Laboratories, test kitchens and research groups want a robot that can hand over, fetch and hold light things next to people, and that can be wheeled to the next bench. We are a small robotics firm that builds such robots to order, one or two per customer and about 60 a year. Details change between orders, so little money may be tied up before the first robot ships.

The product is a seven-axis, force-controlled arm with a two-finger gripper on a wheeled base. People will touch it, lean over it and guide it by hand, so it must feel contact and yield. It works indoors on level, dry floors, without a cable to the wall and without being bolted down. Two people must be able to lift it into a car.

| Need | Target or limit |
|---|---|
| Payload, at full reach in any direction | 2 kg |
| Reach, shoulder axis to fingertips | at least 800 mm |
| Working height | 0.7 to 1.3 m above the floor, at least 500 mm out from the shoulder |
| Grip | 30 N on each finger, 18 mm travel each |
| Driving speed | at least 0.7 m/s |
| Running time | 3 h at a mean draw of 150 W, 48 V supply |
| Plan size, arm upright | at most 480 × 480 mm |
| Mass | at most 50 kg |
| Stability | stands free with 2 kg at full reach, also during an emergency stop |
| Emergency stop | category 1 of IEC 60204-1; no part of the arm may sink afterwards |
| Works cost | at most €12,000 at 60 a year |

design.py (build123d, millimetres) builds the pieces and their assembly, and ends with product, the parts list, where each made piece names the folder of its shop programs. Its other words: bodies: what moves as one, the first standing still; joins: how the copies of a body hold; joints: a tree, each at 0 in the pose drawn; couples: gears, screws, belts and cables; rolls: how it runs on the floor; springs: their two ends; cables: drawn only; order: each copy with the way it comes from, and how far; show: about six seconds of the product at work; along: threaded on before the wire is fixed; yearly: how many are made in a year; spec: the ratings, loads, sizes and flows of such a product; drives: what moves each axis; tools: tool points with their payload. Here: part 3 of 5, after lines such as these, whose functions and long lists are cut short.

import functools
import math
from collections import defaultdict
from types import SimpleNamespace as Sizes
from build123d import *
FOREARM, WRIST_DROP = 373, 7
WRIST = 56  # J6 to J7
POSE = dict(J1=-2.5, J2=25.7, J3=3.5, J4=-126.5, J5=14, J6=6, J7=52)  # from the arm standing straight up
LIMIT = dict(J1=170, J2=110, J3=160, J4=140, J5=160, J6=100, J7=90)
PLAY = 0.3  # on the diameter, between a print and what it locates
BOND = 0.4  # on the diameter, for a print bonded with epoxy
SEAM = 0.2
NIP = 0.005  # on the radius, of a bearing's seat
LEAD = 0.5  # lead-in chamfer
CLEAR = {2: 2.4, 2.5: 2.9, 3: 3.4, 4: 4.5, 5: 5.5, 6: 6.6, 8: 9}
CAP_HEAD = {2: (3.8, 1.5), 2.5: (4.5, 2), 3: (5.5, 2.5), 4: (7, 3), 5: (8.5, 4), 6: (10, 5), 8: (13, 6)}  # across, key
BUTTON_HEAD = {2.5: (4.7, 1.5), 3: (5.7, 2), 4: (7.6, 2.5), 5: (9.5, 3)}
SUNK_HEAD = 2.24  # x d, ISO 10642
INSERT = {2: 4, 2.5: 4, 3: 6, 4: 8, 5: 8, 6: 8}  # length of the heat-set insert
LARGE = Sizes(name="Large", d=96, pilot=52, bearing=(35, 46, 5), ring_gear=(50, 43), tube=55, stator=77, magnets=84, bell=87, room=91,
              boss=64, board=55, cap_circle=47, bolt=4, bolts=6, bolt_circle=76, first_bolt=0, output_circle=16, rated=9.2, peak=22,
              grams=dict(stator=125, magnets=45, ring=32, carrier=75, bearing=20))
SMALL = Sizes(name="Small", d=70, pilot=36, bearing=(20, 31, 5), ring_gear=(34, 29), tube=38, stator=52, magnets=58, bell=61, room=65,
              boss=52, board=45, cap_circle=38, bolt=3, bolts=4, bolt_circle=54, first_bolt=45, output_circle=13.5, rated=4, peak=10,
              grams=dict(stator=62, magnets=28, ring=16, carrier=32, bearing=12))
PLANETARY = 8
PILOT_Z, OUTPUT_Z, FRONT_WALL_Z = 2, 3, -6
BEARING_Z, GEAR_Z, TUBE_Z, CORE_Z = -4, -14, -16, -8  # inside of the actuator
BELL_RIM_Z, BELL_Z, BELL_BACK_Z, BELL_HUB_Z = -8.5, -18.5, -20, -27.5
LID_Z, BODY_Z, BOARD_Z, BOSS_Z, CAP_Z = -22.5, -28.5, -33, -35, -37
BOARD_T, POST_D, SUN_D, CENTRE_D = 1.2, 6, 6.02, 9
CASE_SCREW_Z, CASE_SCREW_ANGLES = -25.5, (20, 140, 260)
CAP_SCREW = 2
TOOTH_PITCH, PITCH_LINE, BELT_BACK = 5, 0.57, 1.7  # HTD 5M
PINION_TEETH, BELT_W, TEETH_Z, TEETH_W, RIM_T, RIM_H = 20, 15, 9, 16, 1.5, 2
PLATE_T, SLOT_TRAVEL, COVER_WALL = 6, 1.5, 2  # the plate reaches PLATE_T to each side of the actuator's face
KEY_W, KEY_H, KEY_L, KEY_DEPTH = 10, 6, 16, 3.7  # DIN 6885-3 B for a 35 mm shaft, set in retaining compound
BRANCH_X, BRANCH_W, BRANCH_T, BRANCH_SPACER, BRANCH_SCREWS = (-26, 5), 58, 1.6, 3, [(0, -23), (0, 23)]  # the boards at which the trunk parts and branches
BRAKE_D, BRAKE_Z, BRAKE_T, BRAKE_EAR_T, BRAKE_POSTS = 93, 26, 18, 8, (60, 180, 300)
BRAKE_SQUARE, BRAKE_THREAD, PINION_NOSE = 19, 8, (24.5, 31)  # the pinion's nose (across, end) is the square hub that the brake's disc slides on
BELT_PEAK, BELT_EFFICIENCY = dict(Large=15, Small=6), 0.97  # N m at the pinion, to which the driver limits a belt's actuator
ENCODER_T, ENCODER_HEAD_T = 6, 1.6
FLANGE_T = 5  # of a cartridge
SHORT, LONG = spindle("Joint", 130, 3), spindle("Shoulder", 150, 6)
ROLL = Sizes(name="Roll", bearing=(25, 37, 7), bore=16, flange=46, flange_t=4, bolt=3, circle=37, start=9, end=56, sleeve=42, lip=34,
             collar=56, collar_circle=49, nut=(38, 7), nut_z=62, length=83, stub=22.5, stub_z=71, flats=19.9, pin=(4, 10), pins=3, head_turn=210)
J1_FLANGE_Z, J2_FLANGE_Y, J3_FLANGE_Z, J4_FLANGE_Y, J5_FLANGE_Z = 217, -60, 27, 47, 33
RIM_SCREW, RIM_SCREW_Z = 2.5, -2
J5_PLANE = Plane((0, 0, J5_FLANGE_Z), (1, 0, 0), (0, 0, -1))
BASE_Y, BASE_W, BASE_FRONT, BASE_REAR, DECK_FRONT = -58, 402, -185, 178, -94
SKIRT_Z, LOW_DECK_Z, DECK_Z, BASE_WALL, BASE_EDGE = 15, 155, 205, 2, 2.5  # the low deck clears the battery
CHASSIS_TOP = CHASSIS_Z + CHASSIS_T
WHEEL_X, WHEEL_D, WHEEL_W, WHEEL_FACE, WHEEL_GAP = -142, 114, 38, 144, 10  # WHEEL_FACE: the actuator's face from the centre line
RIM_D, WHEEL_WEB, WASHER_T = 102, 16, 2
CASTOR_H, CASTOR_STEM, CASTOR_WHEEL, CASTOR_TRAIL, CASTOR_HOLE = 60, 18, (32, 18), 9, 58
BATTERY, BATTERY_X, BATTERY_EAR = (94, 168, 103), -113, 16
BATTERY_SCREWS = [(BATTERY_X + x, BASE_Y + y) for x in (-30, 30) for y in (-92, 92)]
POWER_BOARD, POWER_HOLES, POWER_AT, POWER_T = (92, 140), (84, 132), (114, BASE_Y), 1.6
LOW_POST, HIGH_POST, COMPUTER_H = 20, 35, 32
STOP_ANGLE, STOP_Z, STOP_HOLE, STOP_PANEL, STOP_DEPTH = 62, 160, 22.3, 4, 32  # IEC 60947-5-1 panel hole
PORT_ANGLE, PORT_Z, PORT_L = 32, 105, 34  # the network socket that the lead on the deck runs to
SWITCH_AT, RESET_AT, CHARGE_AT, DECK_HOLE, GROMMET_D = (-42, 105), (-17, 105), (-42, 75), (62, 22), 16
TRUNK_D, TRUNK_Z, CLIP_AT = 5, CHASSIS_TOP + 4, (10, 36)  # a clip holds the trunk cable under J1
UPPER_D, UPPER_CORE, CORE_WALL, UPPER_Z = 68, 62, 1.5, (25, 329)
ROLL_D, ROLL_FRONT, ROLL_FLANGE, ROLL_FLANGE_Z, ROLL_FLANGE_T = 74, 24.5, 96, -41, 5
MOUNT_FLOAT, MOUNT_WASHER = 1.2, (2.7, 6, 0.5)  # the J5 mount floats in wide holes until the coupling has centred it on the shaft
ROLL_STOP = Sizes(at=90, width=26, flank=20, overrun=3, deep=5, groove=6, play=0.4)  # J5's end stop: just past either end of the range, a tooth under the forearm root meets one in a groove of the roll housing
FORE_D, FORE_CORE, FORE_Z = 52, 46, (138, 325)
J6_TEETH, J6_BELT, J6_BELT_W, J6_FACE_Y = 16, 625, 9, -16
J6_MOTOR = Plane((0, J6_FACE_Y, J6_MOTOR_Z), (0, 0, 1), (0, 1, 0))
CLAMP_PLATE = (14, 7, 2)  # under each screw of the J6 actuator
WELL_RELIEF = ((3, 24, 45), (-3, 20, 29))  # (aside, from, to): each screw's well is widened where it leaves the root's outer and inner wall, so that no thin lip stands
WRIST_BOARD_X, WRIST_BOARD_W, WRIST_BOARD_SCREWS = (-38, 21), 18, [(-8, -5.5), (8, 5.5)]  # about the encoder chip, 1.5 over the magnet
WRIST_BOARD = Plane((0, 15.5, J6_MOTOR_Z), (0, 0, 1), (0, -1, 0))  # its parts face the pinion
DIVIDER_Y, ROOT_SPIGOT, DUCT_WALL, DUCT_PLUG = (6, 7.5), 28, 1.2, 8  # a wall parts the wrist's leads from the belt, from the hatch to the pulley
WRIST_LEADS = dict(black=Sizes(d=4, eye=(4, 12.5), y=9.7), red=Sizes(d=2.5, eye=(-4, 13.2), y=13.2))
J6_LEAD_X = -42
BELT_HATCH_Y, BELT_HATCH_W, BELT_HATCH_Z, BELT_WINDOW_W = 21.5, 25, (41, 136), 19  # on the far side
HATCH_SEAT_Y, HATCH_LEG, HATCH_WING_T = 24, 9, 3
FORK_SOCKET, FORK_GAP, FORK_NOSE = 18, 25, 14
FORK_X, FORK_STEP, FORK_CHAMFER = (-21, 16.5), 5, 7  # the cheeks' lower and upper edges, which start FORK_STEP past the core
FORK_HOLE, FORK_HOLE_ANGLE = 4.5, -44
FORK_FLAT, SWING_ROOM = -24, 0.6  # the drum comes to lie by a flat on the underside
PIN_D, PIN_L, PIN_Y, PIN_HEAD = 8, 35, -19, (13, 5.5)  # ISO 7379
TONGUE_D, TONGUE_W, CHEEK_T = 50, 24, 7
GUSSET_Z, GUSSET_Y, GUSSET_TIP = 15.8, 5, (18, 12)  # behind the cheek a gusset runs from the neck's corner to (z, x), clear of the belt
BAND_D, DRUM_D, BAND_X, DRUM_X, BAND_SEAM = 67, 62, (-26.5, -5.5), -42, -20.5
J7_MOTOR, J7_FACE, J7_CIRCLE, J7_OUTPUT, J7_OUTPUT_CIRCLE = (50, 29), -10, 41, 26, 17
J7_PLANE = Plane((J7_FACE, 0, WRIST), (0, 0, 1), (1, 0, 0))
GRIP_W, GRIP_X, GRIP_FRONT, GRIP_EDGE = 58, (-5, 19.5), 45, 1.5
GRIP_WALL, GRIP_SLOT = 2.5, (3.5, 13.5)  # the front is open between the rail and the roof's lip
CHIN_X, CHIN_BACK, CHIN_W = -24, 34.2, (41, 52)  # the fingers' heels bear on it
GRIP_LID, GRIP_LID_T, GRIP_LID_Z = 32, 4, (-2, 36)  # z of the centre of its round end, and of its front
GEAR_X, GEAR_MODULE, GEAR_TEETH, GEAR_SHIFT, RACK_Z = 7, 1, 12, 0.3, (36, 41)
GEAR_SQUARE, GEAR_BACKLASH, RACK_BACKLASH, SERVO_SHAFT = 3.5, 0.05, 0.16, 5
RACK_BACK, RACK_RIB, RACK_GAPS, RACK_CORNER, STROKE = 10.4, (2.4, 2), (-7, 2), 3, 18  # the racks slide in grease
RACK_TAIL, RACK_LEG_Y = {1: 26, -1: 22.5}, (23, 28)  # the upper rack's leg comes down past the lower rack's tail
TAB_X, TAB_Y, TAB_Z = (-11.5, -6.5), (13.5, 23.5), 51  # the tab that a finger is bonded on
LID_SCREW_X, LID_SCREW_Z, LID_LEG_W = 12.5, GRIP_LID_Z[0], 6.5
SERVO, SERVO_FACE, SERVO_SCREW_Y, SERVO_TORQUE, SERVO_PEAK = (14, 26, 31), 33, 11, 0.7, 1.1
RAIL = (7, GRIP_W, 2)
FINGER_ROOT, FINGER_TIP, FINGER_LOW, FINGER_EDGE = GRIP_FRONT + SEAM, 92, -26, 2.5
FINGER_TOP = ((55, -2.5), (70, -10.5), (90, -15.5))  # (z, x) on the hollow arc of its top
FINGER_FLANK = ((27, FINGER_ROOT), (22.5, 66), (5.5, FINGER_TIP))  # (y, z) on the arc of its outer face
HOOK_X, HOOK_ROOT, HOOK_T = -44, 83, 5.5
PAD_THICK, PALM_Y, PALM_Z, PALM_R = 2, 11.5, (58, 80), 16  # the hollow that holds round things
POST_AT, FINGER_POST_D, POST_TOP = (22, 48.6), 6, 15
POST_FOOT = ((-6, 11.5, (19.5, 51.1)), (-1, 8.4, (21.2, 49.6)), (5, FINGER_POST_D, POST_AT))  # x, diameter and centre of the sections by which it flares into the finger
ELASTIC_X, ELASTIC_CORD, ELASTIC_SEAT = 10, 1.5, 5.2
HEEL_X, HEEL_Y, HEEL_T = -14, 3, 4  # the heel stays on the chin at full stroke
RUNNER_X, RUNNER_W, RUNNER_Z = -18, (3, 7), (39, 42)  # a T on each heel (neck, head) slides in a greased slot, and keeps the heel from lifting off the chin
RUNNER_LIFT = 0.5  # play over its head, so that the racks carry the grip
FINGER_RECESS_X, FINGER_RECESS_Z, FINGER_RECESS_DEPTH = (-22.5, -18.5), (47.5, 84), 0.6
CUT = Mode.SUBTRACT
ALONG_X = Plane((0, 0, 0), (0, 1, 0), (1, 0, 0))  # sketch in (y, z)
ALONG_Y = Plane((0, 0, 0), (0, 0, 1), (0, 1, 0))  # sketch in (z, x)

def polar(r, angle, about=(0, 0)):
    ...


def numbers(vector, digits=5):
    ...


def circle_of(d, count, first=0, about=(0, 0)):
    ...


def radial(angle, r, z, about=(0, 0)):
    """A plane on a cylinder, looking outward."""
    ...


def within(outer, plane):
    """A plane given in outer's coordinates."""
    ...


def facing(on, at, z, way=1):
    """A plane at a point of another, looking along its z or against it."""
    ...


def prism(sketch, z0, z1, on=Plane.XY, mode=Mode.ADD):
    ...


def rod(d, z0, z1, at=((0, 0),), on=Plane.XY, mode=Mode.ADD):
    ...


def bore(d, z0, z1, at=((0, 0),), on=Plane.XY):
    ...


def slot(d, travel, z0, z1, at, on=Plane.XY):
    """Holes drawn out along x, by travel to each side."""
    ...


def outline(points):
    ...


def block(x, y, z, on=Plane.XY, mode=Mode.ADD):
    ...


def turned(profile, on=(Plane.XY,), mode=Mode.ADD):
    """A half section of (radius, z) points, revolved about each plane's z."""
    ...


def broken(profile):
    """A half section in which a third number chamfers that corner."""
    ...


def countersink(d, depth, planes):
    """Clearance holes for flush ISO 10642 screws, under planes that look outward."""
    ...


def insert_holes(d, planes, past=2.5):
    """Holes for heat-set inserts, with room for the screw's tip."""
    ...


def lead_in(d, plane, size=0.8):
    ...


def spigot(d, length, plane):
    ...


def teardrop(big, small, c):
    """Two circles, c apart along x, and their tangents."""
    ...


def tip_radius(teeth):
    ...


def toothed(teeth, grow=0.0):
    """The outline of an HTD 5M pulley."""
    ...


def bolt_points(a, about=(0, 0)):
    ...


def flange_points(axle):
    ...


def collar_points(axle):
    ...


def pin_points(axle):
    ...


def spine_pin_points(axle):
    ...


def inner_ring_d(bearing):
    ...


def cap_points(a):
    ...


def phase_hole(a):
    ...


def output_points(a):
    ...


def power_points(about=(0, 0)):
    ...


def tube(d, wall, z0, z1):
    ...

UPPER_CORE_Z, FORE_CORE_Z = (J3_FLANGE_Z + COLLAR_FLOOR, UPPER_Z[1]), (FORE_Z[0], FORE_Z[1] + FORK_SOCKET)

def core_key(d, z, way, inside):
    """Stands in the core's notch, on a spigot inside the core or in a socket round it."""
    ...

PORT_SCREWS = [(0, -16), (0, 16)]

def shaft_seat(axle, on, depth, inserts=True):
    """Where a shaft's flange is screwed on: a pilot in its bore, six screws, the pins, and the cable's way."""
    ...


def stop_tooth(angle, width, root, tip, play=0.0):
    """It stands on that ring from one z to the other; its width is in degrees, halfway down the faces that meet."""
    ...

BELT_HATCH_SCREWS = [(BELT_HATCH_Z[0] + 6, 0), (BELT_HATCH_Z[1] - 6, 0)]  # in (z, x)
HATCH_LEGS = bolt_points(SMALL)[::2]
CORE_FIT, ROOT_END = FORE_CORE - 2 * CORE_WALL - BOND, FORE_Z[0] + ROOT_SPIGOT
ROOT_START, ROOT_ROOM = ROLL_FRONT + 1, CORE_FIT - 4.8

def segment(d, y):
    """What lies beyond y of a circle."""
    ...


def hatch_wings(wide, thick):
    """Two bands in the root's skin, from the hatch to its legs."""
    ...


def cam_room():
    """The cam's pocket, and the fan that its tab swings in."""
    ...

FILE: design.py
def make_forearm_root():
    """Screwed to the J5 shaft and bonded into the forearm core; carries the J6 actuator."""
    (low, high), half, (long, wide, _) = BELT_HATCH_Z, BELT_HATCH_W / 2 + PLAY, CLAMP_PLATE
    window, slide = (low + 11, high - 11), SLOT_TRAVEL + 0.5
    with BuildPart() as p:
        rod(FORE_D, ROOT_START, FORE_Z[0])
        spigot(CORE_FIT, ROOT_SPIGOT, Plane.XY.offset(FORE_Z[0]))
        core_key(FORE_CORE, FORE_Z[0], 1, True)
        bore(ROLL.flange + PLAY, 0, J5_FLANGE_Z)
        add(stop_tooth(ROLL_STOP.at, ROLL_STOP.width, ROOT_START, ROLL_FRONT - ROLL_STOP.deep))
        prism(segment(ROOT_ROOM, J6_FACE_Y + PLATE_T), J5_FLANGE_Z + 10, ROOT_END, mode=CUT)
        block((-ROOT_ROOM / 2, ROOT_ROOM / 2), DIVIDER_Y, (window[1], ROOT_END))
        rod(SMALL.bolt_circle + 9, 0, PLATE_T, on=J6_MOTOR)
        slot(SMALL.d + 0.6, SLOT_TRAVEL, -20, 0, [(0, 0)], J6_MOTOR)
        prism(cam_room(), 0, PILOT_Z + SEAM, J6_MOTOR, CUT)
        slot(2 * (tip_radius(J6_TEETH) + RIM_H + 1), SLOT_TRAVEL, 0, PLATE_T + 1, [(0, 0)], J6_MOTOR)
        slot(CLEAR[SMALL.bolt], SLOT_TRAVEL, 0, PLATE_T, bolt_points(SMALL), J6_MOTOR)
        for aside, start, end in ((0, PLATE_T, 45), *WELL_RELIEF):
            slot(wide + 0.4, (long - wide) / 2 + SLOT_TRAVEL, start, end, [(z, x + aside * math.copysign(1, x)) for z, x in bolt_points(SMALL)], J6_MOTOR)
        slot(7, 2, -12, 8, [(0, 0)], within(J6_MOTOR, Plane((J6_LEAD_X, -2, 0), (0, 1, 0), (0, 0, 1))))
        rod(8, BELT_HATCH_Y - 6, BELT_HATCH_Y, BELT_HATCH_SCREWS, ALONG_Y)
        block((-half, half), (BELT_HATCH_Y, FORE_D), (low - slide, high + slide), mode=CUT)
        add(hatch_wings(HATCH_LEG + 2 * slide, HATCH_WING_T + PLAY), mode=CUT)
        block((-BELT_WINDOW_W / 2, BELT_WINDOW_W / 2), (10, FORE_D), window, mode=CUT)
        insert_holes(RIM_SCREW, [facing(ALONG_Y, at, BELT_HATCH_Y) for at in BELT_HATCH_SCREWS])
        shaft_seat(ROLL, J5_PLANE, 12)
    return p.part


def make_belt_hatch():
    """Closes the window through which the J6 belt is guided onto its pinion and plucked, and carries the wrist board.
    Its two slit legs grip heads of the actuator's screws, so the encoder chip stands on the pinion's axis wherever the cam has set it"""
    heads, (across, _) = PLATE_T + CLAMP_PLATE[2], CAP_HEAD[SMALL.bolt]
    with BuildSketch() as legs:
        with Locations(*HATCH_LEGS):
            SlotOverall(HATCH_LEG, CLAMP_PLATE[1])
    with BuildPart() as p:
        block((-BELT_HATCH_W / 2, BELT_HATCH_W / 2), (BELT_HATCH_Y, FORE_D), BELT_HATCH_Z)
        add(hatch_wings(HATCH_LEG, HATCH_WING_T))
        prism(legs.sketch, heads + 0.5, 45, J6_MOTOR)
        rod(FORE_D, *BELT_HATCH_Z, mode=Mode.INTERSECT)
        for at in HATCH_LEGS:
            foot = facing(J6_MOTOR, at, heads + 0.5, -1)
            bore(across, -SMALL.bolt, 0, on=foot)
            lead_in(across, foot, 0.3)
            block((-1.5, 1.5), (-HATCH_LEG, HATCH_LEG), (-8, 0), foot, CUT)
        rod(6, WRIST_BOARD.origin.Y - BELT_HATCH_Y, 0, WRIST_BOARD_SCREWS, WRIST_BOARD)
        insert_holes(2, [facing(WRIST_BOARD, at, 0) for at in WRIST_BOARD_SCREWS], past=1.5)
        slot(CLEAR[RIM_SCREW], SLOT_TRAVEL, BELT_HATCH_Y, HATCH_SEAT_Y, BELT_HATCH_SCREWS, ALONG_Y)
        slot(MOUNT_WASHER[1] + 0.6, SLOT_TRAVEL, HATCH_SEAT_Y, FORE_D, BELT_HATCH_SCREWS, ALONG_Y)
    return p.part


def make_lead_duct():
    """A closed way for the wrist's leads and their slack, beside the belt. Its plug sits in the root, and holds each lead in an eye"""
    end, floor = FORE_CORE_Z[1] - SEAM, ROOT_END + 2
    with BuildPart() as p:
        prism(segment(CORE_FIT, DIVIDER_Y[0]), ROOT_END, end)
        prism(segment(ROOT_ROOM - BOND, DIVIDER_Y[1] + BOND / 2), ROOT_END - DUCT_PLUG, ROOT_END)
        chamfer(p.edges().group_by(Axis.Z)[0], LEAD)
        prism(segment(CORE_FIT - 2 * DUCT_WALL, DIVIDER_Y[1]), floor, end, mode=CUT)
        for lead in WRIST_LEADS.values():
            bore(lead.d + PLAY, ROOT_END - DUCT_PLUG, floor, [lead.eye])
            for z, way in ((ROOT_END - DUCT_PLUG, -1), (floor, 1)):
                lead_in(lead.d + PLAY, facing(Plane.XY, lead.eye, z, way))
    return p.part


PIVOT = Plane((-WRIST_DROP, 0, FOREARM), (0, 0, 1), (0, 1, 0))


def make_wrist_fork():
    nose, start, (low, high) = FOREARM + FORK_NOSE, FORE_CORE_Z[1], FORK_X
    step = start + FORK_STEP
    with BuildSketch() as side:
        Polygon((FORE_Z[1], FORK_FLAT), (step - 2, FORK_FLAT), (step - 2, low), (nose, low), (nose, high), (step, high), (step, FORE_D), (FORE_Z[1], FORE_D), align=None)
        chamfer(side.vertices().sort_by_distance((nose, high, 0))[0], FORK_CHAMFER)
        fillet(side.vertices().sort_by_distance((nose, low, 0))[0], 1.5)
        fillet(side.vertices().sort_by_distance((step - 2, low, 0))[0], 2.5)
    with BuildSketch() as web:  # carries the duct's wall on to the pulley
        Polygon((start, -21), (start + 4, -21), (FOREARM - 22, -17), (FOREARM - 22, -WRIST_DROP), (FOREARM - 8, -WRIST_DROP), (FOREARM - 8, 14), (start + 3, high - 1), (start + 3, 21), (start, 21), align=None)
        with Locations((FOREARM, -WRIST_DROP)):
            Circle(tip_radius(J6_TEETH) + RIM_H + 1, mode=CUT)
    with BuildPart() as p:
        rod(FORE_D, FORE_Z[1], nose)
        prism(side.sketch, -30, 30, ALONG_Y, Mode.INTERSECT)
        bore(FORE_CORE + BOND, FORE_Z[1], start)
        lead_in(FORE_CORE + BOND, facing(Plane.XY, (0, 0), FORE_Z[1], -1), 0.3)
        bore(FORE_CORE - 2 * CORE_WALL, start, start + 4)
        core_key(FORE_CORE, start, -1, False)
        block((-30, 30), (-FORK_GAP / 2, FORK_GAP / 2), (start + 3, nose), mode=CUT)
        block((0, 30), (0, WRIST_LEADS["red"].y + 2), (start + 3, FOREARM - 8), mode=CUT)  # the leads' channel in the far cheek
        prism(web.sketch, *DIVIDER_Y, ALONG_Y)
        for way in (1, -1):  # bosses that bear on the bearings' inner rings
            rod(10.4, TONGUE_W / 2 + 0.1, FORK_GAP / 2, on=facing(PIVOT, (0, 0), 0, way))
        raised = Plane(Pos(-WRIST_DROP, 0, FOREARM) * Rot(Y=LIMIT["J6"]) * Pos(Z=WRIST) * ALONG_X.location)
        block((-GRIP_W, GRIP_W), (-GRIP_W / 2 - SWING_ROOM, 0), (GRIP_X[0], GRIP_X[1] + SWING_ROOM), raised, CUT)  # the gripper lies here at the end of J6's range, however J7 stands
        bore(PIN_D + SEAM, PIN_Y, PIN_Y + PIN_L, on=PIVOT)
        bore(PIN_HEAD[0] + 0.6, -30, PIN_Y, on=PIVOT)
        bore(7, PIN_Y + PIN_L, 30, on=PIVOT)
        bore(FORK_HOLE, -6, 1, on=radial(FORK_HOLE_ANGLE, FORE_D / 2, start + 1))
    return p.part


# ================================================================ wrist and gripper
DRUM_AXIS = [(0, WRIST)]


def make_wrist_body():
    """The tongue in the fork, and the band that holds the J7 actuator."""
    half, neck, tip = TONGUE_W / 2, BAND_X[1], GUSSET_TIP[1]
    with BuildPart() as gusset:
        prism(outline([(neck, CHEEK_T - half), (tip, CHEEK_T - half), (neck, GUSSET_Y)]), 0, WRIST)
        prism(outline([(GUSSET_Z, neck), (WRIST, neck), (WRIST, tip), GUSSET_TIP, (GUSSET_Z, 0)]), -half, half, ALONG_Y, Mode.INTERSECT)
        rod(TONGUE_D, -half, half, on=ALONG_Y, mode=Mode.INTERSECT)
    with BuildPart() as p:
        rod(TONGUE_D, -half, half, on=ALONG_Y)
        block((BAND_SEAM, BAND_X[1]), (-half, half), (0, WRIST - 20))
        bore(2 * tip_radius(J6_TEETH) + 8, CHEEK_T - half, half, on=ALONG_Y)
        prism(outline([(GUSSET_Z, BAND_X[1]), (40, BAND_X[1]), (40, 40), (-40, 40), (-40, -40), (22, -40)]), CHEEK_T - half, half, ALONG_Y, CUT)  # belt and leads sweep this
        add(gusset.part)
        rod(BAND_D, BAND_SEAM, BAND_X[1], DRUM_AXIS, ALONG_X)
        prism(toothed(J6_TEETH, BOND / 2), -half, 0, ALONG_Y, CUT)
        bore(J7_MOTOR[0] + 0.6, BAND_SEAM, J7_FACE, DRUM_AXIS, ALONG_X)
        bore(J7_OUTPUT + 1, 0, 10, on=J7_PLANE)
        countersink(3, 6, [facing(J7_PLANE, at, BAND_X[1] - J7_FACE) for at in circle_of(J7_CIRCLE, 4, 45)])
        block((J7_FACE - 9, BAND_X[1]), [WRIST_LEADS["black"].y + side for side in (-3, 3)], (WRIST - 42, WRIST - 21), mode=CUT)
    return p.part


def make_wrist_drum():
    """A cup screwed to the back of the J7 actuator; in its frame."""
    seam, band, bottom, motor = BAND_SEAM - J7_FACE - SEAM, BAND_X[0] - J7_FACE, DRUM_X - J7_FACE, J7_MOTOR[0] / 2 + PLAY
    with BuildPart() as p:
        turned(broken([(0, bottom), (DRUM_D / 2, bottom, 1.5), (DRUM_D / 2, band), (BAND_D / 2, band, 0.8), (BAND_D / 2, seam), (motor, seam, 0.8), (motor, -J7_MOTOR[1]), (0, -J7_MOTOR[1])]))
        countersink(3, 4, [facing(Plane.XY, at, bottom, -1) for at in circle_of(J7_CIRCLE, 2, 90)])
    return p.part


def d_shape(width, front, centre=0):
    """Round at the back and square in front; in (y, z)."""
    with BuildSketch() as s:
        with BuildLine():
            ThreePointArc((-width / 2, centre), (0, centre - width / 2), (width / 2, centre))
            Polyline((width / 2, centre), (width / 2, front), (-width / 2, front), (-width / 2, centre))
        make_face()
    return s.sketch


RACK_LINE = GEAR_MODULE * (GEAR_TEETH / 2 + GEAR_SHIFT)
RACK_TIP, GEAR_ROOM = RACK_LINE - GEAR_MODULE, RACK_LINE + GEAR_MODULE + PLAY
RIB_X = (GEAR_X + RACK_BACK - RACK_RIB[0], GEAR_X + RACK_BACK)
RAIL_X, RAIL_Z = (GRIP_SLOT[0] - RAIL[0], GRIP_SLOT[0]), (GRIP_FRONT - RAIL[2], GRIP_FRONT)
GRIP_FLOOR, GRIP_HATCH_W = GEAR_X - SERVO[0] / 2, GRIP_LID - 4
SERVO_SCREWS = [(GEAR_X, side * SERVO_SCREW_Y) for side in (1, -1)]
SERVO_LUG_Z = RACK_Z[0] - SEAM
GRIP_LEAD_X = 9
LID_SCREW, LID_LEG = (facing(ALONG_Y, (LID_SCREW_Z, LID_SCREW_X), y) for y in (GRIP_W / 2 - PLAY, (GRIP_HATCH_W - PLAY) / 2))
LID_LEG_Z = (LID_SCREW_Z - LID_LEG_W / 2, LID_SCREW_Z + LID_LEG_W / 2)


def rack_ways():
    """The racks' tunnels across the front, and the slits for their tabs"""
    out, depth, tab = GRIP_W / 2 + 1, (RACK_Z[0] - SEAM, RACK_Z[1] + SEAM), (TAB_X[0] - SEAM, TAB_X[1] + SEAM)
    for side, start in ((1, GRIP_WALL - GRIP_W / 2), (-1, -out)):
        block((GEAR_X + side * (RACK_TIP - SEAM), GEAR_X + side * (RACK_BACK + SEAM)), (start, out), depth, mode=CUT)
        block(tab, (side * (TAB_Y[0] - SEAM), side * out), (depth[0], GRIP_FRONT), mode=CUT)
    block((RIB_X[0] - SEAM, RIB_X[1] + SEAM), (GRIP_WALL - GRIP_W / 2, out), (depth[0], depth[1] + RACK_RIB[1]), mode=CUT)
    block((tab[0], RIB_X[1]), (RACK_LEG_Y[0] - RACK_CORNER - SEAM, out), depth, mode=CUT)
    block((tab[0], GEAR_X - RACK_BACK), (-out, RACK_CORNER + SEAM - TAB_Y[0]), depth, mode=CUT)
    block((GRIP_FLOOR - 1, GRIP_SLOT[1]), (-GEAR_ROOM, GEAR_ROOM), (SERVO_FACE, depth[1]), mode=CUT)
    bore(2 * GEAR_ROOM, SERVO_FACE, depth[1], [(GEAR_X, 0)])


def runner_section(play=0.0, lift=0.0):
    """In (z, x): a finger's T, or with play its slot in the chin."""
    (neck, head), (back, front) = (wide / 2 + play for wide in RUNNER_W), RUNNER_Z
    side = [(FINGER_ROOT + HEEL_T / 2, neck), (front + lift, neck), (front + lift, head), (back - play, head)]
    return outline([*((z, RUNNER_X + x) for z, x in side), *((z, RUNNER_X - x) for z, x in side[::-1])])


def make_gripper_housing():
    (low, top), half, inside = GRIP_X, GRIP_W / 2, GRIP_W / 2 - GRIP_WALL
    with BuildSketch() as roof:
        add(d_shape(GRIP_W, GRIP_FRONT))
        fillet(roof.vertices().group_by(Axis.Y)[-1], RAIL[2])
    with BuildPart() as p:
        prism(roof.sketch, GRIP_SLOT[1], top, ALONG_X)
        fillet(p.edges().group_by(Axis.X)[-1], GRIP_EDGE)
        prism(d_shape(GRIP_W, RAIL_Z[0]), low, GRIP_SLOT[1], ALONG_X)
        chin = [(CHIN_W[0] / 2, CHIN_BACK), (CHIN_W[1] / 2, RAIL_Z[0]), (CHIN_W[1] / 2, GRIP_FRONT)]
        prism(outline([*chin, *((-y, z) for y, z in chin[::-1])]), CHIN_X, RAIL_X[0] - SEAM / 2, ALONG_X)
        for side in (1, -1):
            prism(runner_section(PLAY, RUNNER_LIFT), side * (HEEL_Y - 1), side * half, ALONG_Y, CUT)
        prism(d_shape(2 * inside, SERVO_FACE), GRIP_FLOOR, top - GRIP_WALL, ALONG_X, CUT)
        block((LID_SCREW_X - 4, top - 2), (GRIP_HATCH_W / 2, half - 1), LID_LEG_Z)
        prism(d_shape(GRIP_HATCH_W, SERVO_FACE, GRIP_LID_Z[0]), GEAR_X, top, ALONG_X, CUT)
        countersink(RIM_SCREW, half, [LID_SCREW])
        block(GRIP_SLOT, (-inside, inside), (SERVO_FACE, GRIP_FRONT), mode=CUT)
        for side in (1, -1):  # two lugs for the servo
            block((GRIP_SLOT[0], 2 * GEAR_X - GRIP_SLOT[0]), (side * GEAR_ROOM, side * (2 * SERVO_SCREW_Y - GEAR_ROOM)), (SERVO_FACE, SERVO_LUG_Z))
        countersink(2, 3, on_points(SERVO_SCREWS, SERVO_LUG_Z))
        rack_ways()
        countersink(3, 6, on_points(circle_of(J7_OUTPUT_CIRCLE, 4, 45), GRIP_FLOOR, on=ALONG_X))
        spigot(8 - PLAY, 2, facing(ALONG_X, (0, 0), low, -1))
        bore(9, -5, 1, on=within(ALONG_X, radial(-90, half, GRIP_LEAD_X)))  # it faces the fork in the middle of J7's range
    return p.part


def make_gripper_lid():
    top, (centre, front) = GRIP_X[1], GRIP_LID_Z
    lip = d_shape(GRIP_HATCH_W - PLAY, SERVO_FACE - PLAY / 2, centre)
    with BuildPart() as leg:  # behind the servo
        block((LID_SCREW_X - 4, top), (LID_LEG.origin.Y - LID_LEG_W, GRIP_W), LID_LEG_Z)
        prism(lip, 0, top, ALONG_X, Mode.INTERSECT)
    with BuildPart() as p:
        prism(d_shape(GRIP_LID, front, centre), top, top + GRIP_LID_T, ALONG_X)
        fillet(p.edges().filter_by(Axis.X).group_by(Axis.Z)[-1], 4)
        fillet(p.edges().group_by(Axis.X)[-1], GRIP_EDGE)
        prism(lip, top - GRIP_WALL, top, ALONG_X)
        add(leg.part)
        insert_holes(RIM_SCREW, [LID_LEG], past=4)
        bore(GRIP_LID - 10, top + GRIP_LID_T - 0.8, top + GRIP_LID_T, [(0, centre)], ALONG_X)
    return p.part


def rack_outline(side):
    """The upper rack (1) drives the right finger, the lower one (-1) the left; each ends in a foot under the rail."""
    tip, back, tail = GEAR_X + side * RACK_TIP, GEAR_X + side * RACK_BACK, -side * RACK_TAIL[side]
    inner, end = (side * y for y in TAB_Y)
    if side > 0:
        corners = [(tip, RACK_LEG_Y[0]), (TAB_X[1], RACK_LEG_Y[0])]
        points = [(back, tail), (back, RACK_LEG_Y[1]), (TAB_X[0], RACK_LEG_Y[1]), (TAB_X[0], inner), (TAB_X[1], inner), *corners[::-1], (tip, tail)]
    else:
        corners = [(back, inner)]
        points = [(tip, tail), (back, tail), *corners, (TAB_X[0], inner), (TAB_X[0], end), (tip, end)]
    with BuildSketch() as s:
        Polygon(*points, align=None)
        fillet([v for v in s.vertices() if any(math.dist((v.X, v.Y), corner) < 0.01 for corner in corners)], RACK_CORNER)
    return s.sketch


def rack(side):
    """A tooth stands on the centre line when the fingers are shut. The upper rack hangs by a rib in the roof's lip"""
    step, flank, root = math.pi * GEAR_MODULE, math.tan(math.radians(20)), RACK_LINE + 1.25 * GEAR_MODULE
    half = (step / 2 + RACK_BACKLASH) / 2
    with BuildPart() as p:
        prism(rack_outline(side), *RACK_Z)
        block(TAB_X, [side * y for y in TAB_Y], (RACK_Z[1], TAB_Z))
        if side > 0:
            block(RIB_X, (-RACK_TAIL[side], RACK_LEG_Y[1]), (RACK_Z[1], RACK_Z[1] + RACK_RIB[1]))
        for k in range(*RACK_GAPS):
            gap = [(x, (k + 0.5) * step + way * (half + (RACK_LINE - x) * flank)) for x, way in ((RACK_TIP, -1), (root, -1), (root, 1), (RACK_TIP, 1))]
            prism(outline([(GEAR_X + side * x, side * y) for x, y in gap]), *RACK_Z, mode=CUT)
    return p.part


def make_upper_rack():
    return rack(1)


def make_lower_rack():
    return rack(-1)


def finger_side_view():
    """In (z, x): the top sweeps down to a tip that hooks downward and tapers."""
    shoulder, _, knuckle = FINGER_TOP
    throat, ends = (HOOK_ROOT, FINGER_LOW), [(FINGER_TIP - HOOK_T, HOOK_X), (FINGER_TIP, HOOK_X)]
    with BuildSketch() as s:
        with BuildLine():
            Polyline(shoulder, (FINGER_ROOT, shoulder[1]), (FINGER_ROOT, FINGER_LOW), throat, *ends, knuckle)
            ThreePointArc(*FINGER_TOP)
        make_face()
        for corner, r in ((shoulder, 6), (knuckle, 6), (throat, 3)):
            fillet(s.vertices().sort_by_distance((*corner, 0))[0], r)
    return s.sketch


def finger_plan(inset=0.0):
    """In (y, z): from the centre line out to the curved outer face."""
    flank = [(y - inset, z) for y, z in FINGER_FLANK]
    with BuildSketch() as s:
        with BuildLine():
            ThreePointArc(*flank)
            Polyline(flank[-1], (0, FINGER_TIP), (0, FINGER_ROOT), flank[0])
        make_face()
    return s.sketch


def palm_arc():
    """In (y, z), from the finger's root to its tip pad."""
    return RadiusArc((PALM_Y, PALM_Z[0]), (PAD_THICK, PALM_Z[1]), -PALM_R, mode=Mode.PRIVATE)


def finger_gap():
    """In (y, z): what lies between the centre line and the finger's inner face."""
    with BuildSketch() as s:
        with BuildLine():
            add(palm_arc())
            Polyline((PAD_THICK, PALM_Z[1]), (PAD_THICK, FINGER_TIP), (0, FINGER_TIP), (0, FINGER_ROOT), (PALM_Y, FINGER_ROOT), (PALM_Y, PALM_Z[0]))
        make_face()
    return s.sketch


def post_profile():
    """A groove for the elastic band lies under its head."""
    r, foot, seat, half = FINGER_POST_D / 2, POST_FOOT[-1][0], ELASTIC_SEAT / 2, ELASTIC_CORD / 2
    groove = [(r, ELASTIC_X - half - 0.3), (seat, ELASTIC_X - half + 0.2), (seat, ELASTIC_X + half - 0.2), (r + 0.3, ELASTIC_X + half + 0.5)]
    return broken([(0, foot), (r, foot), *groove, (r + 0.3, POST_TOP, LEAD), (0, POST_TOP)])


@functools.cache
def make_right_finger():
    """Bonded on its rack's tab."""
    with BuildPart() as recess:
        block(FINGER_RECESS_X, (0, GRIP_W), FINGER_RECESS_Z)
        prism(finger_plan(FINGER_RECESS_DEPTH), *FINGER_RECESS_X, ALONG_X, CUT)
    with BuildPart() as runner:
        prism(runner_section(), HEEL_Y, PALM_Y, ALONG_Y)
        chamfer(runner.edges().group_by(Axis.Y)[0], LEAD)
    with BuildPart() as p:
        prism(finger_side_view(), 0, GRIP_W, ALONG_Y)
        prism(finger_plan(), HOOK_X - 1, POST_TOP, ALONG_X, Mode.INTERSECT)
        flank = max(p.faces().filter_by(GeomType.CYLINDER), key=lambda face: face.area * face.center().Y)
        fillet([edge for edge in flank.edges() if edge.center().Z > FINGER_ROOT + 1], FINGER_EDGE)
        prism(finger_gap(), HOOK_X - 1, POST_TOP, ALONG_X, CUT)
        add(recess.part, mode=CUT)
        heel = [(HEEL_Y + LEAD, FINGER_ROOT), (PALM_Y, FINGER_ROOT), (PALM_Y, FINGER_ROOT + 2 * HEEL_T), (HEEL_Y, FINGER_ROOT + HEEL_T), (HEEL_Y, FINGER_ROOT + LEAD)]
        prism(outline(heel), FINGER_LOW, HEEL_X, ALONG_X)
        add(runner.part)
        for x, d, centre in POST_FOOT:
            with BuildSketch(facing(ALONG_X, centre, x)):
                Circle(d / 2)
        loft()
        turned(post_profile(), [facing(ALONG_X, POST_AT, 0)])
        block((TAB_X[0] - SEAM / 2, TAB_X[1] + SEAM / 2), (TAB_Y[0] - SEAM / 2, TAB_Y[1] + SEAM / 2), (FINGER_ROOT, TAB_Z), mode=CUT)
    return p.part


def make_left_finger():
    return make_right_finger().mirror(Plane.XZ)


def tip_pad_outline():
    with BuildSketch() as s:
        add(finger_side_view())
        split(bisect_by=Plane.YZ.offset(PALM_Z[1]))
    return s.sketch


def make_tip_pad():
    with BuildPart() as p:
        prism(tip_pad_outline(), 0, PAD_THICK)
    return p.part


def palm_face():
    """The right finger's hollow."""
    return make_right_finger().faces().filter_by(GeomType.CYLINDER).filter_by(lambda face: abs((face.radius or 0) - PALM_R) < 0.01)[0]


def make_right_palm_pad():
    with BuildPart() as p:
        thicken(palm_face(), PAD_THICK)
    return p.part


def make_left_palm_pad():
    return make_right_palm_pad().mirror(Plane.XZ)


def rail_outline():
    with BuildSketch() as s:
        with Locations((sum(RAIL_X) / 2, 0)):
            RectangleRounded(RAIL[0], RAIL[1], LEAD)
    return s.sketch


def make_guide_rail():
    """The fingers' backs slide on it."""
    with BuildPart() as p:
        prism(rail_outline(), *RAIL_Z)
    return p.part


def make_gripper_pinion():
    pitch, angle = GEAR_MODULE * GEAR_TEETH / 2, math.radians(20)
    base, root, tip = pitch * math.cos(angle), RACK_LINE - 1.25 * GEAR_MODULE, RACK_LINE + GEAR_MODULE
    involute = lambda a: math.tan(a) - a
    half = (GEAR_MODULE * (math.pi / 2 + 2 * GEAR_SHIFT * math.tan(angle)) - GEAR_BACKLASH) / (2 * pitch) + involute(angle)
    flank = [(r, math.degrees(half - involute(math.acos(min(base / r, 1))))) for r in (base + (tip - base) * k / 4 for k in range(5))]
    step = 360 / GEAR_TEETH
    with BuildPart() as p:
        with BuildSketch(Plane.XY.offset(RACK_Z[0])):
            with BuildLine():
                for k in range(GEAR_TEETH):
                    at, foot = k * step, flank[0][1]
                    for way in (-1, 1):
                        Line(polar(root, at + way * foot), polar(base, at + way * foot))
                        Spline(*(polar(r, at + way * a) for r, a in flank))
                    ThreePointArc(polar(tip, at - flank[-1][1]), polar(tip, at), polar(tip, at + flank[-1][1]))
                    ThreePointArc(polar(root, at + foot), polar(root, at + step / 2), polar(root, at + step - foot))
            make_face()
            Rectangle(GEAR_SQUARE, GEAR_SQUARE, mode=CUT)
        extrude(amount=RACK_Z[1] - RACK_Z[0])
    return p.part


# ================================================================ bought parts
def revolved(profile):
    with BuildPart() as p:
        turned(broken(profile))
    return p.part


def ring(inside, outside, z0, z1):
    return tube(outside, (outside - inside) / 2, z0, z1)


def hexagon(flats, z0, z1, mode=Mode.ADD):
    prism(outline(circle_of(flats / math.cos(math.radians(30)), 6)), z0, z1, mode=mode)


def screw(kind, d, length):
    """A socket screw by its standard: cap, button, countersunk or set."""
    tip, (across, key) = [(d / 2, -length, 0.1 * d), (0, -length)], CAP_HEAD[d]
    with BuildPart() as p:
        if kind == "ISO4762":
            turned(broken([(0, d), (across / 2, d, 0.1 * d), (across / 2, 0), (d / 2, 0), *tip]))
            hexagon(key, 0.45 * d, d, CUT)
        elif kind == "ISO7380":
            across, key = BUTTON_HEAD[d]
            turned(broken([(0, 0.55 * d), (0.39 * d, 0.55 * d), (0.87 * d, 0.22 * d), (across / 2, 0.08 * d), (across / 2, 0), (d / 2, 0), *tip]))
            hexagon(key, 0.15 * d, d, CUT)
        elif kind == "ISO10642":
            turned(broken([(0, 0), (SUNK_HEAD * d / 2, 0), (d / 2, (1 - SUNK_HEAD) * d / 2), *tip]))
            hexagon(0.64 * d, -0.4 * d, 0, CUT)
        else:
            turned(broken([(0, 0), (d / 2, 0), *tip]))
            hexagon(d / 2, -0.6 * d, 0, CUT)
    return p.part


def insert(d):
    return ring(d, d + 1, -INSERT[d], 0)


def inner_ring(size):
    return ring(size[0], inner_ring_d(size), 0, size[2])


def outer_ring(size):
    inside, r = inner_ring_d(size) / 2 + 0.25, size[1] / 2
    return revolved([(inside, 0), (r, 0, 0.3), (r, size[2], 0.3), (inside, size[2])])


def standoff(d, flats, length, stud):
    with BuildPart() as p:
        hexagon(flats, 0, length)
        rod(d, -stud, 0)
        bore(d, length - 2.5 * d, length)
    return p.part


def nut(d, flats, height):
    with BuildPart() as p:
        hexagon(flats, 0, height)
        bore(d, 0, height)
    return p.part


def lock_nut(axle):
    (d, height), hole = axle.nut, axle.bearing[0] / 2
    face = math.floor(inner_ring_d(axle.bearing)) / 2
    with BuildPart() as p:
        turned(broken([(hole, 0), (face, 0), (face, 0.5), (d / 2, 0.5), (d / 2, height, 1.5), (hole, height)]))
        for angle in range(0, 360, 90):
            block((d / 2 - 2, d), (-2.5, 2.5), (0, height), Plane.XY.rotated((0, 0, angle)), CUT)
    return p.part

def stator(a):
    yoke, tips = a.tube / 2 + 0.03, a.stator / 2
    coil, front, back = yoke + 2.5, CORE_Z + 1, TUBE_Z - 1.5
    return revolved([(yoke, CORE_Z), (coil, CORE_Z), (coil, front), (tips - 2, front), (tips - 2, CORE_Z), (tips, CORE_Z), (tips, TUBE_Z), (tips - 2, TUBE_Z), (tips - 2, back), (coil, back), (coil, TUBE_Z), (yoke, TUBE_Z)])


def carrier(a):
    """The output flange with its planets, whose teeth aren't drawn"""
    seat, planets = a.bearing[0] / 2 + NIP, a.ring_gear[1] / 2 - 0.3
    with BuildPart() as p:
        turned(broken([(CENTRE_D / 2, OUTPUT_Z, 0.3), (seat, OUTPUT_Z, 0.3), (seat, BEARING_Z), (seat + 1.5, BEARING_Z), (seat + 1.5, BEARING_Z - 1), (planets, BEARING_Z - 1), (planets, GEAR_Z), (3.8, GEAR_Z), (3.8, -5), (CENTRE_D / 2 - NIP, -5), (CENTRE_D / 2 - NIP, -1), (CENTRE_D / 2, -1)]))
        bore(a.bolt, OUTPUT_Z - 3 * a.bolt, OUTPUT_Z, output_points(a))
    return p.part


def sun(a):
    teeth = 3.5 if a is LARGE else 2.7
    return revolved([(0, -1), (2, -1, 0.3), (2, -5), (2.7, -5), (2.7, -5.5), (teeth + 0.01, -5.5), (teeth + 0.01, GEAR_Z - 1), (4, GEAR_Z - 1), (4, BELL_Z), (SUN_D / 2 + 0.015, BELL_Z), (SUN_D / 2 + 0.015, BELL_HUB_Z + 0.5, 0.3), (0, BELL_HUB_Z + 0.5)])


def thermal_pad(a):
    """It also insulates the phase leads' joints, which are clipped flush, from the cap"""
    with BuildPart() as p:
        rod(a.board - 1, BOSS_Z, BOARD_Z - BOARD_T)
        bore(5, BOSS_Z, BOARD_Z, cap_points(a))
    return p.part


def belt(big, small, c, width):
    """From the tips of the pulleys' teeth outward, without its own teeth"""
    a, b = tip_radius(big), tip_radius(small)
    with BuildPart() as p:
        prism(teardrop(a + BELT_BACK, b + BELT_BACK, c), -width / 2, width / 2)
        prism(teardrop(a, b, c), -width / 2, width / 2, mode=CUT)
    return p.part


def key():
    with BuildPart() as p:
        block((floor := SHORT.bearing[0] / 2 - KEY_DEPTH, floor + KEY_H), (-KEY_W / 2, KEY_W / 2), (0, KEY_L))
    return p.part


def spring_pin(d, length):
    return revolved([(0.3 * d, 0), (d / 2, 0, 0.4), (d / 2, -length, 0.4), (0.3 * d, -length)])


def dowel(d, length):
    return revolved([(0, 0), (d / 2, 0, 0.4), (d / 2, length, 0.4), (0, length)])


def encoder_ring(axle):
    r = axle.bearing[0] / 2
    return revolved([(r, 0), (r + 1.5, 0), (r + 1.5, 3.3), (r + 7.5, 3.3), (r + 7.5, ENCODER_T - 0.2), (r + 4.5, ENCODER_T - 0.2), (r + 4.5, ENCODER_T), (r, ENCODER_T)])


def encoder_head(axle):
    r = axle.bearing[0] / 2
    with BuildPart() as p:
        add(ring(2 * r + 6, axle.collar - 1, 0, ENCODER_HEAD_T))
        prism(outline([(0, 0), polar(80, -9), polar(80, 69)]), 0, ENCODER_HEAD_T, mode=Mode.INTERSECT)
        bore(CLEAR[axle.bolt], 0, ENCODER_HEAD_T, circle_of(axle.collar_circle, 6)[:2])
        slanted = Plane.XY.rotated((0, 0, 30))
        block((r + 3.5, r + 7.5), (-4, 4), (ENCODER_HEAD_T, 2.9), slanted)
        block((r + 9.5, r + 14.5), (-4, 4), (ENCODER_HEAD_T, 5.5), slanted)
    return p.part


def brake_points():
    return [polar(LARGE.bolt_circle / 2, angle) for angle in BRAKE_POSTS]


def brake():
    """It stands on three of its six holes; through the others a key reaches the screws that clamp the actuator."""
    top = BRAKE_Z + BRAKE_T
    with BuildPart() as p:
        turned([(14, top), (BRAKE_D / 2, top), (BRAKE_D / 2, BRAKE_Z), (20, BRAKE_Z), (20, BRAKE_Z + 1.5), (31, BRAKE_Z + 1.5), (31, BRAKE_Z + 5), (14, BRAKE_Z + 5)])
        bore(CLEAR[4], BRAKE_Z, top, bolt_points(LARGE))
        bore(10, BRAKE_Z + BRAKE_EAR_T, top, bolt_points(LARGE))
        bore(3, top - BRAKE_THREAD, top, BRANCH_SCREWS)
    return p.part


def brake_disc():
    faces, flats = (BRAKE_Z + 1.8, BRAKE_Z + 4.7), [side * (BRAKE_SQUARE / 2 + 0.03) for side in (-1, 1)]
    with BuildPart() as p:
        rod(60, *faces)
        block(flats, flats, faces, mode=CUT)
    return p.part


def pivot_pin():
    with BuildPart() as p:
        turned(broken([(0, PIN_HEAD[1]), (PIN_HEAD[0] / 2, PIN_HEAD[1], LEAD), (PIN_HEAD[0] / 2, 0), (PIN_D / 2, 0), (PIN_D / 2, -PIN_L), (3, -PIN_L), (3, -PIN_L - 8.5, LEAD), (0, -PIN_L - 8.5)]))
        hexagon(4, 2, 6, CUT)
    return p.part


J7_HOLES = [(at, 0, -8) for at in circle_of(J7_CIRCLE, 4, 45)] + [(at, -J7_MOTOR[1], 8 - J7_MOTOR[1]) for at in circle_of(J7_CIRCLE, 2, 90)]
J7_OUTPUT_Z = GRIP_X[0] - J7_FACE


def wrist_actuator():
    with BuildPart() as p:
        rod(J7_MOTOR[0], -J7_MOTOR[1], 0)
        bore(J7_OUTPUT + 0.1, -6, 0)
        for at, z0, z1 in J7_HOLES:
            bore(3, *sorted((z0, z1)), [at])
    return p.part


def wrist_output():
    with BuildPart() as p:
        rod(J7_OUTPUT, -5.95, J7_OUTPUT_Z)
        bore(8, 0, J7_OUTPUT_Z)
        bore(3, J7_OUTPUT_Z - 7, J7_OUTPUT_Z, circle_of(J7_OUTPUT_CIRCLE, 4, 45))
    return p.part


def servo():
    with BuildPart() as p:
        block((GEAR_X - SERVO[0] / 2, GEAR_X + SERVO[0] / 2), (-SERVO[1] / 2, SERVO[1] / 2), (SERVO_FACE - SERVO[2], SERVO_FACE))
        bore(SERVO_SHAFT + 0.1, SERVO_FACE - 8, SERVO_FACE, [(GEAR_X, 0)])
        bore(2, SERVO_FACE - 8, SERVO_FACE, SERVO_SCREWS)
    return p.part


def servo_shaft():
    half = GEAR_SQUARE / 2 - 0.03
    with BuildPart() as p:
        rod(SERVO_SHAFT, SERVO_FACE - 7.95, RACK_Z[0])
        block((-half, half), (-half, half), RACK_Z)
    return p.part


def elastic_band():
    """As it lies round the two posts."""
    with BuildSketch() as loop:
        SlotCenterToCenter(2 * POST_AT[0], ELASTIC_SEAT + ELASTIC_CORD)
    with BuildPart() as p:
        with BuildSketch(Plane.YZ):
            with Locations(((ELASTIC_SEAT + ELASTIC_CORD) / 2, 0)):
                Circle(ELASTIC_CORD / 2)
        sweep(path=loop.wire())
    return p.part


def tyre():
    inside, face = RIM_D / 2 + 0.05, WHEEL_GAP + WHEEL_W
    return revolved([(inside, WHEEL_GAP), (WHEEL_D / 2, WHEEL_GAP, 1.5), (WHEEL_D / 2, face, 1.5), (inside, face)])


CASTOR_AXLE = Plane((CASTOR_TRAIL, 0, CASTOR_WHEEL[0] / 2), (1, 0, 0), (0, 1, 0))


def castor_stem():
    top = CASTOR_H + CASTOR_STEM
    return revolved([(0, top), (4, top, 0.6), (4, CASTOR_H), (13, CASTOR_H), (13, CASTOR_H - 6), (5, CASTOR_H - 6), (5, CASTOR_H - 10.1), (9, CASTOR_H - 10.1), (9, CASTOR_H - 12), (0, CASTOR_H - 12)])


def castor_fork():
    half, top = CASTOR_WHEEL[1] / 2, CASTOR_H - 6.05
    with BuildPart() as p:
        prism(outline([(top, -13), (top, 14), (12, CASTOR_TRAIL + 6), (10, CASTOR_TRAIL - 4), (top - 8, -13)]), -half - 2.5, half + 2.5, ALONG_Y)
        block((-30, 40), (-half - 0.1, half + 0.1), (0, top - 4), mode=CUT)
        bore(10.1, top - 4, top)
        rod(6, -half - 1, half + 1, on=CASTOR_AXLE)
    return p.part


def castor_wheel():
    r, half = (size / 2 for size in CASTOR_WHEEL)
    return revolved([(3.05, -half), (r, -half, 2), (r, half, 2), (3.05, half)])


def battery():
    long, wide, high = BATTERY
    with BuildPart() as p:
        block((BATTERY_X - long / 2, BATTERY_X + long / 2), (BASE_Y - wide / 2, BASE_Y + wide / 2), (CHASSIS_TOP, CHASSIS_TOP + high))
        block((BATTERY_X - 40, BATTERY_X + 40), (BASE_Y - wide / 2 - BATTERY_EAR, BASE_Y + wide / 2 + BATTERY_EAR), (CHASSIS_TOP, CHASSIS_TOP + 4))
        bore(CLEAR[5], CHASSIS_TOP, CHASSIS_TOP + 4, BATTERY_SCREWS)
    return p.part


def computer():
    x, y = (size / 2 for size in POWER_BOARD)
    with BuildPart() as p:
        block((-x, x), (-y, y), (0, 2))
        block((-x, x), (9 - y, y - 9), (2, COMPUTER_H))
        bore(CLEAR[3], 0, 2, power_points())
    return p.part


def stop_button():
    return revolved([(0, 21), (16, 21, 3), (16, 13), (9, 13), (9, 4), (14.5, 4, 1), (14.5, 0), (11, 0), (11, -14), (10.2, -14), (10.2, -STOP_DEPTH), (0, -STOP_DEPTH)])


def reset_button():
    return revolved([(0, 4), (4, 4, 0.5), (4, 2), (7, 2, 0.5), (7, 0), (6, 0), (6, -9), (5, -9), (5, -16), (0, -16)])


def network_socket():
    with BuildPart() as p:
        block((-8, 8), (-21, 21), (0, 4))
        block((-PORT_L / 2, PORT_L / 2), (-9, 9), (0, 15))
        block((-PORT_L / 2, 14 - PORT_L / 2), (-5.9, 5.9), (4, 12), mode=CUT)
        bore(CLEAR[3], 0, 4, PORT_SCREWS)
    return p.part


def grommet():
    groove = GROMMET_D / 2
    return revolved([(2.5, 1.5), (groove + 1, 1.5, 0.8), (groove + 1, 0), (groove, 0), (groove, -BASE_WALL), (groove + 1, -BASE_WALL), (groove + 1, -BASE_WALL - 1.5, 0.8), (2.5, -BASE_WALL - 1.5)])


def cable_clip():
    """About its screw."""
    eye = [(TRUNK_Z - CHASSIS_TOP, -CLIP_AT[0])]
    with BuildPart() as p:
        block((-CLIP_AT[0], 5), (-5, 5), (0, 2))
        rod(TRUNK_D + 2.6, -5, 5, eye, ALONG_Y)
        bore(TRUNK_D, -5, 5, eye, ALONG_Y)
        bore(CLEAR[4], 0, 2)
    return p.part


def castor_nut():
    with BuildPart() as p:
        add(nut(8, 13, 6.8))
        turned([(4, 6.8), (6.1, 6.8), (5.2, 9.2), (4, 9.2)])
    return p.part


def main_switch():
    with BuildPart() as p:
        block((-10.5, 10.5), (-7.5, 7.5), (0, 2))
        prism(outline([(2, -8.3), (2, 8.3), (3.1, 8.3), (5.1, -8.3)]), -5, 5, ALONG_Y)
        block((-9.5, 9.5), (-6.35, 6.35), (-11, 0))
        block((-3.9, 3.9), (-2.4, 2.4), (-17.1, -11))
    return p.part


def charge_socket():
    return revolved([(0, -6), (2.8, -6), (2.8, 2), (5, 2), (5, 0), (4, 0), (4, -8), (3.25, -8), (3.25, -13), (0, -13)])


# ================================================================ where each copy lies, what moves with it, and the order of assembly
places, bodies, pieces = defaultdict(list), defaultdict(list, base=[]), {}
joins, joints, couples, springs, drives, order = [], [], [], [], [], []
B684, B688, B6801 = (4, 9, 4), (8, 16, 5), (12, 21, 5)
BEARINGS = {B684: "684", B688: "688", B6801: "6801", ROLL.bearing: "6805", SHORT.bearing: "6807"}
FASTENERS = {"ISO4762": "Cap screw", "ISO7380": "Button screw", "ISO10642": "Countersunk screw", "ISO4026": "Set screw"}
WORLD = Location()


def spot(frame, *point):
    return (frame * Pos(*point)).position


def heading(frame, *way):
    return spot(frame, *way) - frame.position


def copy(piece, body, place):
    places[piece].append(place)
    bodies[body].append(name := f"{piece}-{len(places[piece])}")
    return name


def hinge(name, on, moves, frame, span=None, axis=(0, 0, 1)):
    joints.append({"name": name, "type": "hinge", "on": on, "moves": moves, "at": numbers(frame.position, 3), "axis": numbers(heading(frame, *axis)), **({"range": span} if span else {})})


class Bench:
    """A list of assembly steps: the whole robot's, or those of a group that is built aside."""

    def __init__(self, name=None):
        self.name, self.steps = name, []

    def put(self, names, frame=WORLD, way=(0, 0, 1), travel=30):
        self.steps.append({"put": names, "from": numbers(heading(frame, *way)), "travel": travel} if self.steps else {"put": names})

    def add(self, piece, body, place, way=(0, 0, 1), travel=30, **held):
        """One copy, which comes along way in its own frame; held names its joins, such as press=the other copy."""
        self.put([name := copy(piece, body, place)], place, way, travel)
        joins.extend([name, other, how] for how, other in held.items())
        return name

    def several(self, piece, body, spots, travel, **held):
        """Copies that each come along their own axis; parallel ones share a step."""
        sets, names = defaultdict(list), []
        for place in spots:
            names.append(copy(piece, body, place))
            sets[tuple(numbers(heading(place, 0, 0, 1)))].append(names[-1])
            joins.extend([names[-1], other, how] for how, other in held.items())
        for way, some in sets.items():
            self.put(some, WORLD, way, travel)
        return names

    def screws(self, kind, d, length, body, frame, planes, travel=0):
        pieces[piece := f"{FASTENERS[kind]} M{d}x{length}"] = {"bought": f"{kind} M{d}x{length}"}
        return self.several(piece, body, [frame * plane.location for plane in planes], travel or length + 4)

    def inserts(self, d, body, into, frame, planes, travel=0):
        pieces[piece := f"Insert M{d}"] = {"bought": f"INSERT M{d}x{INSERT[d]}"}
        self.several(piece, body, [frame * plane.location for plane in planes], travel or INSERT[d] + 14, press=into)

    def pins(self, size, body, frame, planes, *through):
        """Spring pins, driven through one piece into the next."""
        for name in self.several("Spring pin {}x{}".format(*size), body, [frame * plane.location for plane in planes], size[1] + 4):
            joins.extend([name, other, "press"] for other in through)

    def bearing(self, size, inner_body, outer_body, place, way, seat, travel=30):
        """Both rings at once, the outer one pressed into its seat; gives the inner one."""
        kind = f"Bearing {BEARINGS[size]}" if size in BEARINGS else f"Crossed roller bearing {size[0]}"
        inner, outer = copy(f"{kind} inner ring", inner_body, place), copy(f"{kind} outer ring", outer_body, place)
        self.put([inner, outer], place, (0, 0, way), travel)
        joins.append([outer, seat, "press"])
        return inner

    def reroute(self, frame, *moves):
        """The last step's way out, in several moves."""
        self.steps[-1] = {"put": self.steps[-1]["put"], "path": [numbers(heading(frame, *move)) for move in moves]}

    def take(self, group, frame, way, travel):
        order.append({"group": group.name, "steps": group.steps})
        self.put([f"@{group.name}"], frame, way, travel)


def on_points(points, z, way=1, on=Plane.XY):
    return [facing(on, at, z, way) for at in points]


def actuator(name, a, case, output, drive, frame, turned_to=None):
    """Builds one actuator aside, and lists its rotor's hinge; drive is the joint of its output."""
    out, rotor, back, size = turned_to or frame, f"{name} rotor", (0, 0, -1), a.name
    bench, spinner, lid = Bench(f"{name} actuator"), Bench(f"{name} rotor set"), Bench(f"{name} rear set")
    housing = bench.add(f"{size} front housing", case, frame)
    race = bench.bearing(a.bearing, output, case, frame * Pos(Z=BEARING_Z), -1, housing)
    flange = bench.add(f"{size} planet carrier", output, out, back, 35, press=race)
    nose = bench.bearing(B684, rotor, output, frame * Pos(Z=-5), 1, flange, 12)
    bench.add(f"{size} ring gear", case, frame, back, glue=housing)  # with retaining compound
    coils = bench.add(f"{size} stator", case, frame, back, glue=housing)
    cup = spinner.add(f"{size} rotor bell", rotor, frame)
    magnets = spinner.add(f"{size} magnet ring", rotor, frame, travel=15, glue=cup)
    pinion_shaft = spinner.add(f"{size} sun shaft", rotor, frame, travel=22, press=cup)
    spinner.add("Encoder magnet", rotor, frame * Pos(Z=BELL_HUB_Z - 2), back, 6, glue=cup)
    bench.take(spinner, frame, back, 32)
    rear = lid.add(f"{size} rear housing", case, frame)
    tail = lid.bearing(B6801, rotor, case, frame * Pos(Z=BELL_HUB_Z), 1, rear, 8)
    lid.add("Lead bush", case, frame * Pos(*phase_hole(a)), travel=10, glue=rear)
    bench.take(lid, frame, back, 12)
    joins.extend([[nose, pinion_shaft, "press"], [tail, cup, "press"]])
    bench.screws("ISO10642", CAP_SCREW, 6, case, frame, [radial(angle, a.d / 2, CASE_SCREW_Z) for angle in CASE_SCREW_ANGLES])
    bench.add(f"{size} driver board", case, frame * Pos(Z=BOARD_Z - BOARD_T), back, 10)
    bench.add(f"{size} thermal pad", case, frame, back, 6)
    bench.add(f"{size} cap", case, frame, back, 6)
    bench.screws("ISO10642", CAP_SCREW, 8, case, frame, on_points(cap_points(a), CAP_Z, -1))
    hinge(rotor, case, rotor, frame)
    couples.append({"follows": rotor, "drive": drive, "ratio": PLANETARY, "between": [pinion_shaft, flange], "unit": True})
    bench.motor = [coils, magnets]
    return bench


def drive(joint, motor, a, speed, belt_ratio=None, brake=False):
    rated, peak = (a.rated, a.peak) if belt_ratio is None else (torque * belt_ratio * BELT_EFFICIENCY for torque in (a.rated, BELT_PEAK[a.name]))
    drives.append({"joint": joint, "by": motor, "rated": round(rated, 1), "peak": round(peak, 1), "speed": speed, "brake": brake})


def fit_belt(bench, piece, body, place):
    bench.steps.append({"put": [band := copy(piece, body, place)], "in_place": "wound"})  # an endless belt, slipped slack over its pulleys
    return band


def arm_joint(name, on, moves, frame, axis):
    hinge(name, on, moves, frame, [-LIMIT[name] - POSE[name], LIMIT[name] - POSE[name]], axis)


def fit_cartridge(bench, name, axle, fixed, moving, frame, length):
    """A cartridge with its two bearings and the encoder's head, screwed into its housing; gives the first bearing's inner ring."""
    group, spacer, size = Bench(f"{name} cartridge set"), Bench(f"{name} sleeve set"), "Roll" if axle is ROLL else "Joint"
    sleeve_copy = group.add(f"{axle.name} cartridge", fixed, frame)
    first = group.bearing(axle.bearing, moving, fixed, frame * Pos(Z=axle.start), -1, sleeve_copy, 12)
    tube_copy = spacer.add(f"{axle.name} sleeve", moving, frame)
    spacer.add(f"{size} guide", moving, frame * Pos(Z=axle.start + axle.bearing[2]), (0, 0, -1), 12, glue=tube_copy)
    group.take(spacer, frame, (0, 0, 1), axle.end)
    group.bearing(axle.bearing, moving, fixed, frame * Pos(Z=axle.end - axle.bearing[2]), 1, sleeve_copy, 12)
    bench.take(group, frame, (0, 0, 1), axle.end + 20)
    bench.add("Roll encoder head" if axle is ROLL else "Encoder head", fixed, frame * Pos(Z=axle.end) * Rot(Z=axle.head_turn), travel=10)
    points = circle_of(axle.collar_circle, 6, axle.head_turn)
    bench.screws("ISO7380", axle.bolt, length, fixed, frame, on_points(points[:2], axle.end + ENCODER_HEAD_T) + on_points(points[2:], axle.end))
    return first


def fit_shaft(bench, axle, body, frame, link, inserts=True, length=0):
    """Screws and pins a shaft's flange to the link that it turns."""
    if inserts:
        bench.inserts(axle.bolt, body, link, frame, on_points(flange_points(axle), 0))
    name = bench.add(f"{axle.name} shaft", body, frame, travel=40)
    bench.screws("ISO4762", axle.bolt, length or 2 * axle.bolt + 4, body, frame, on_points(flange_points(axle), axle.flange_t))
    bench.pins(axle.pin, body, frame, on_points(pin_points(axle), axle.flange_t), name, link)
    return name


def fit_spine(bench, j, piece, body, housing, frame):
    bench.inserts(j.axle.bolt, body, housing, frame, on_points(collar_points(j.axle), j.face - PLATE_T))
    spine = bench.add(piece, body, frame, travel=20)
    bench.pins(j.axle.pin, body, frame, on_points(spine_pin_points(j.axle), j.axle.end - FLANGE_T), spine, housing)
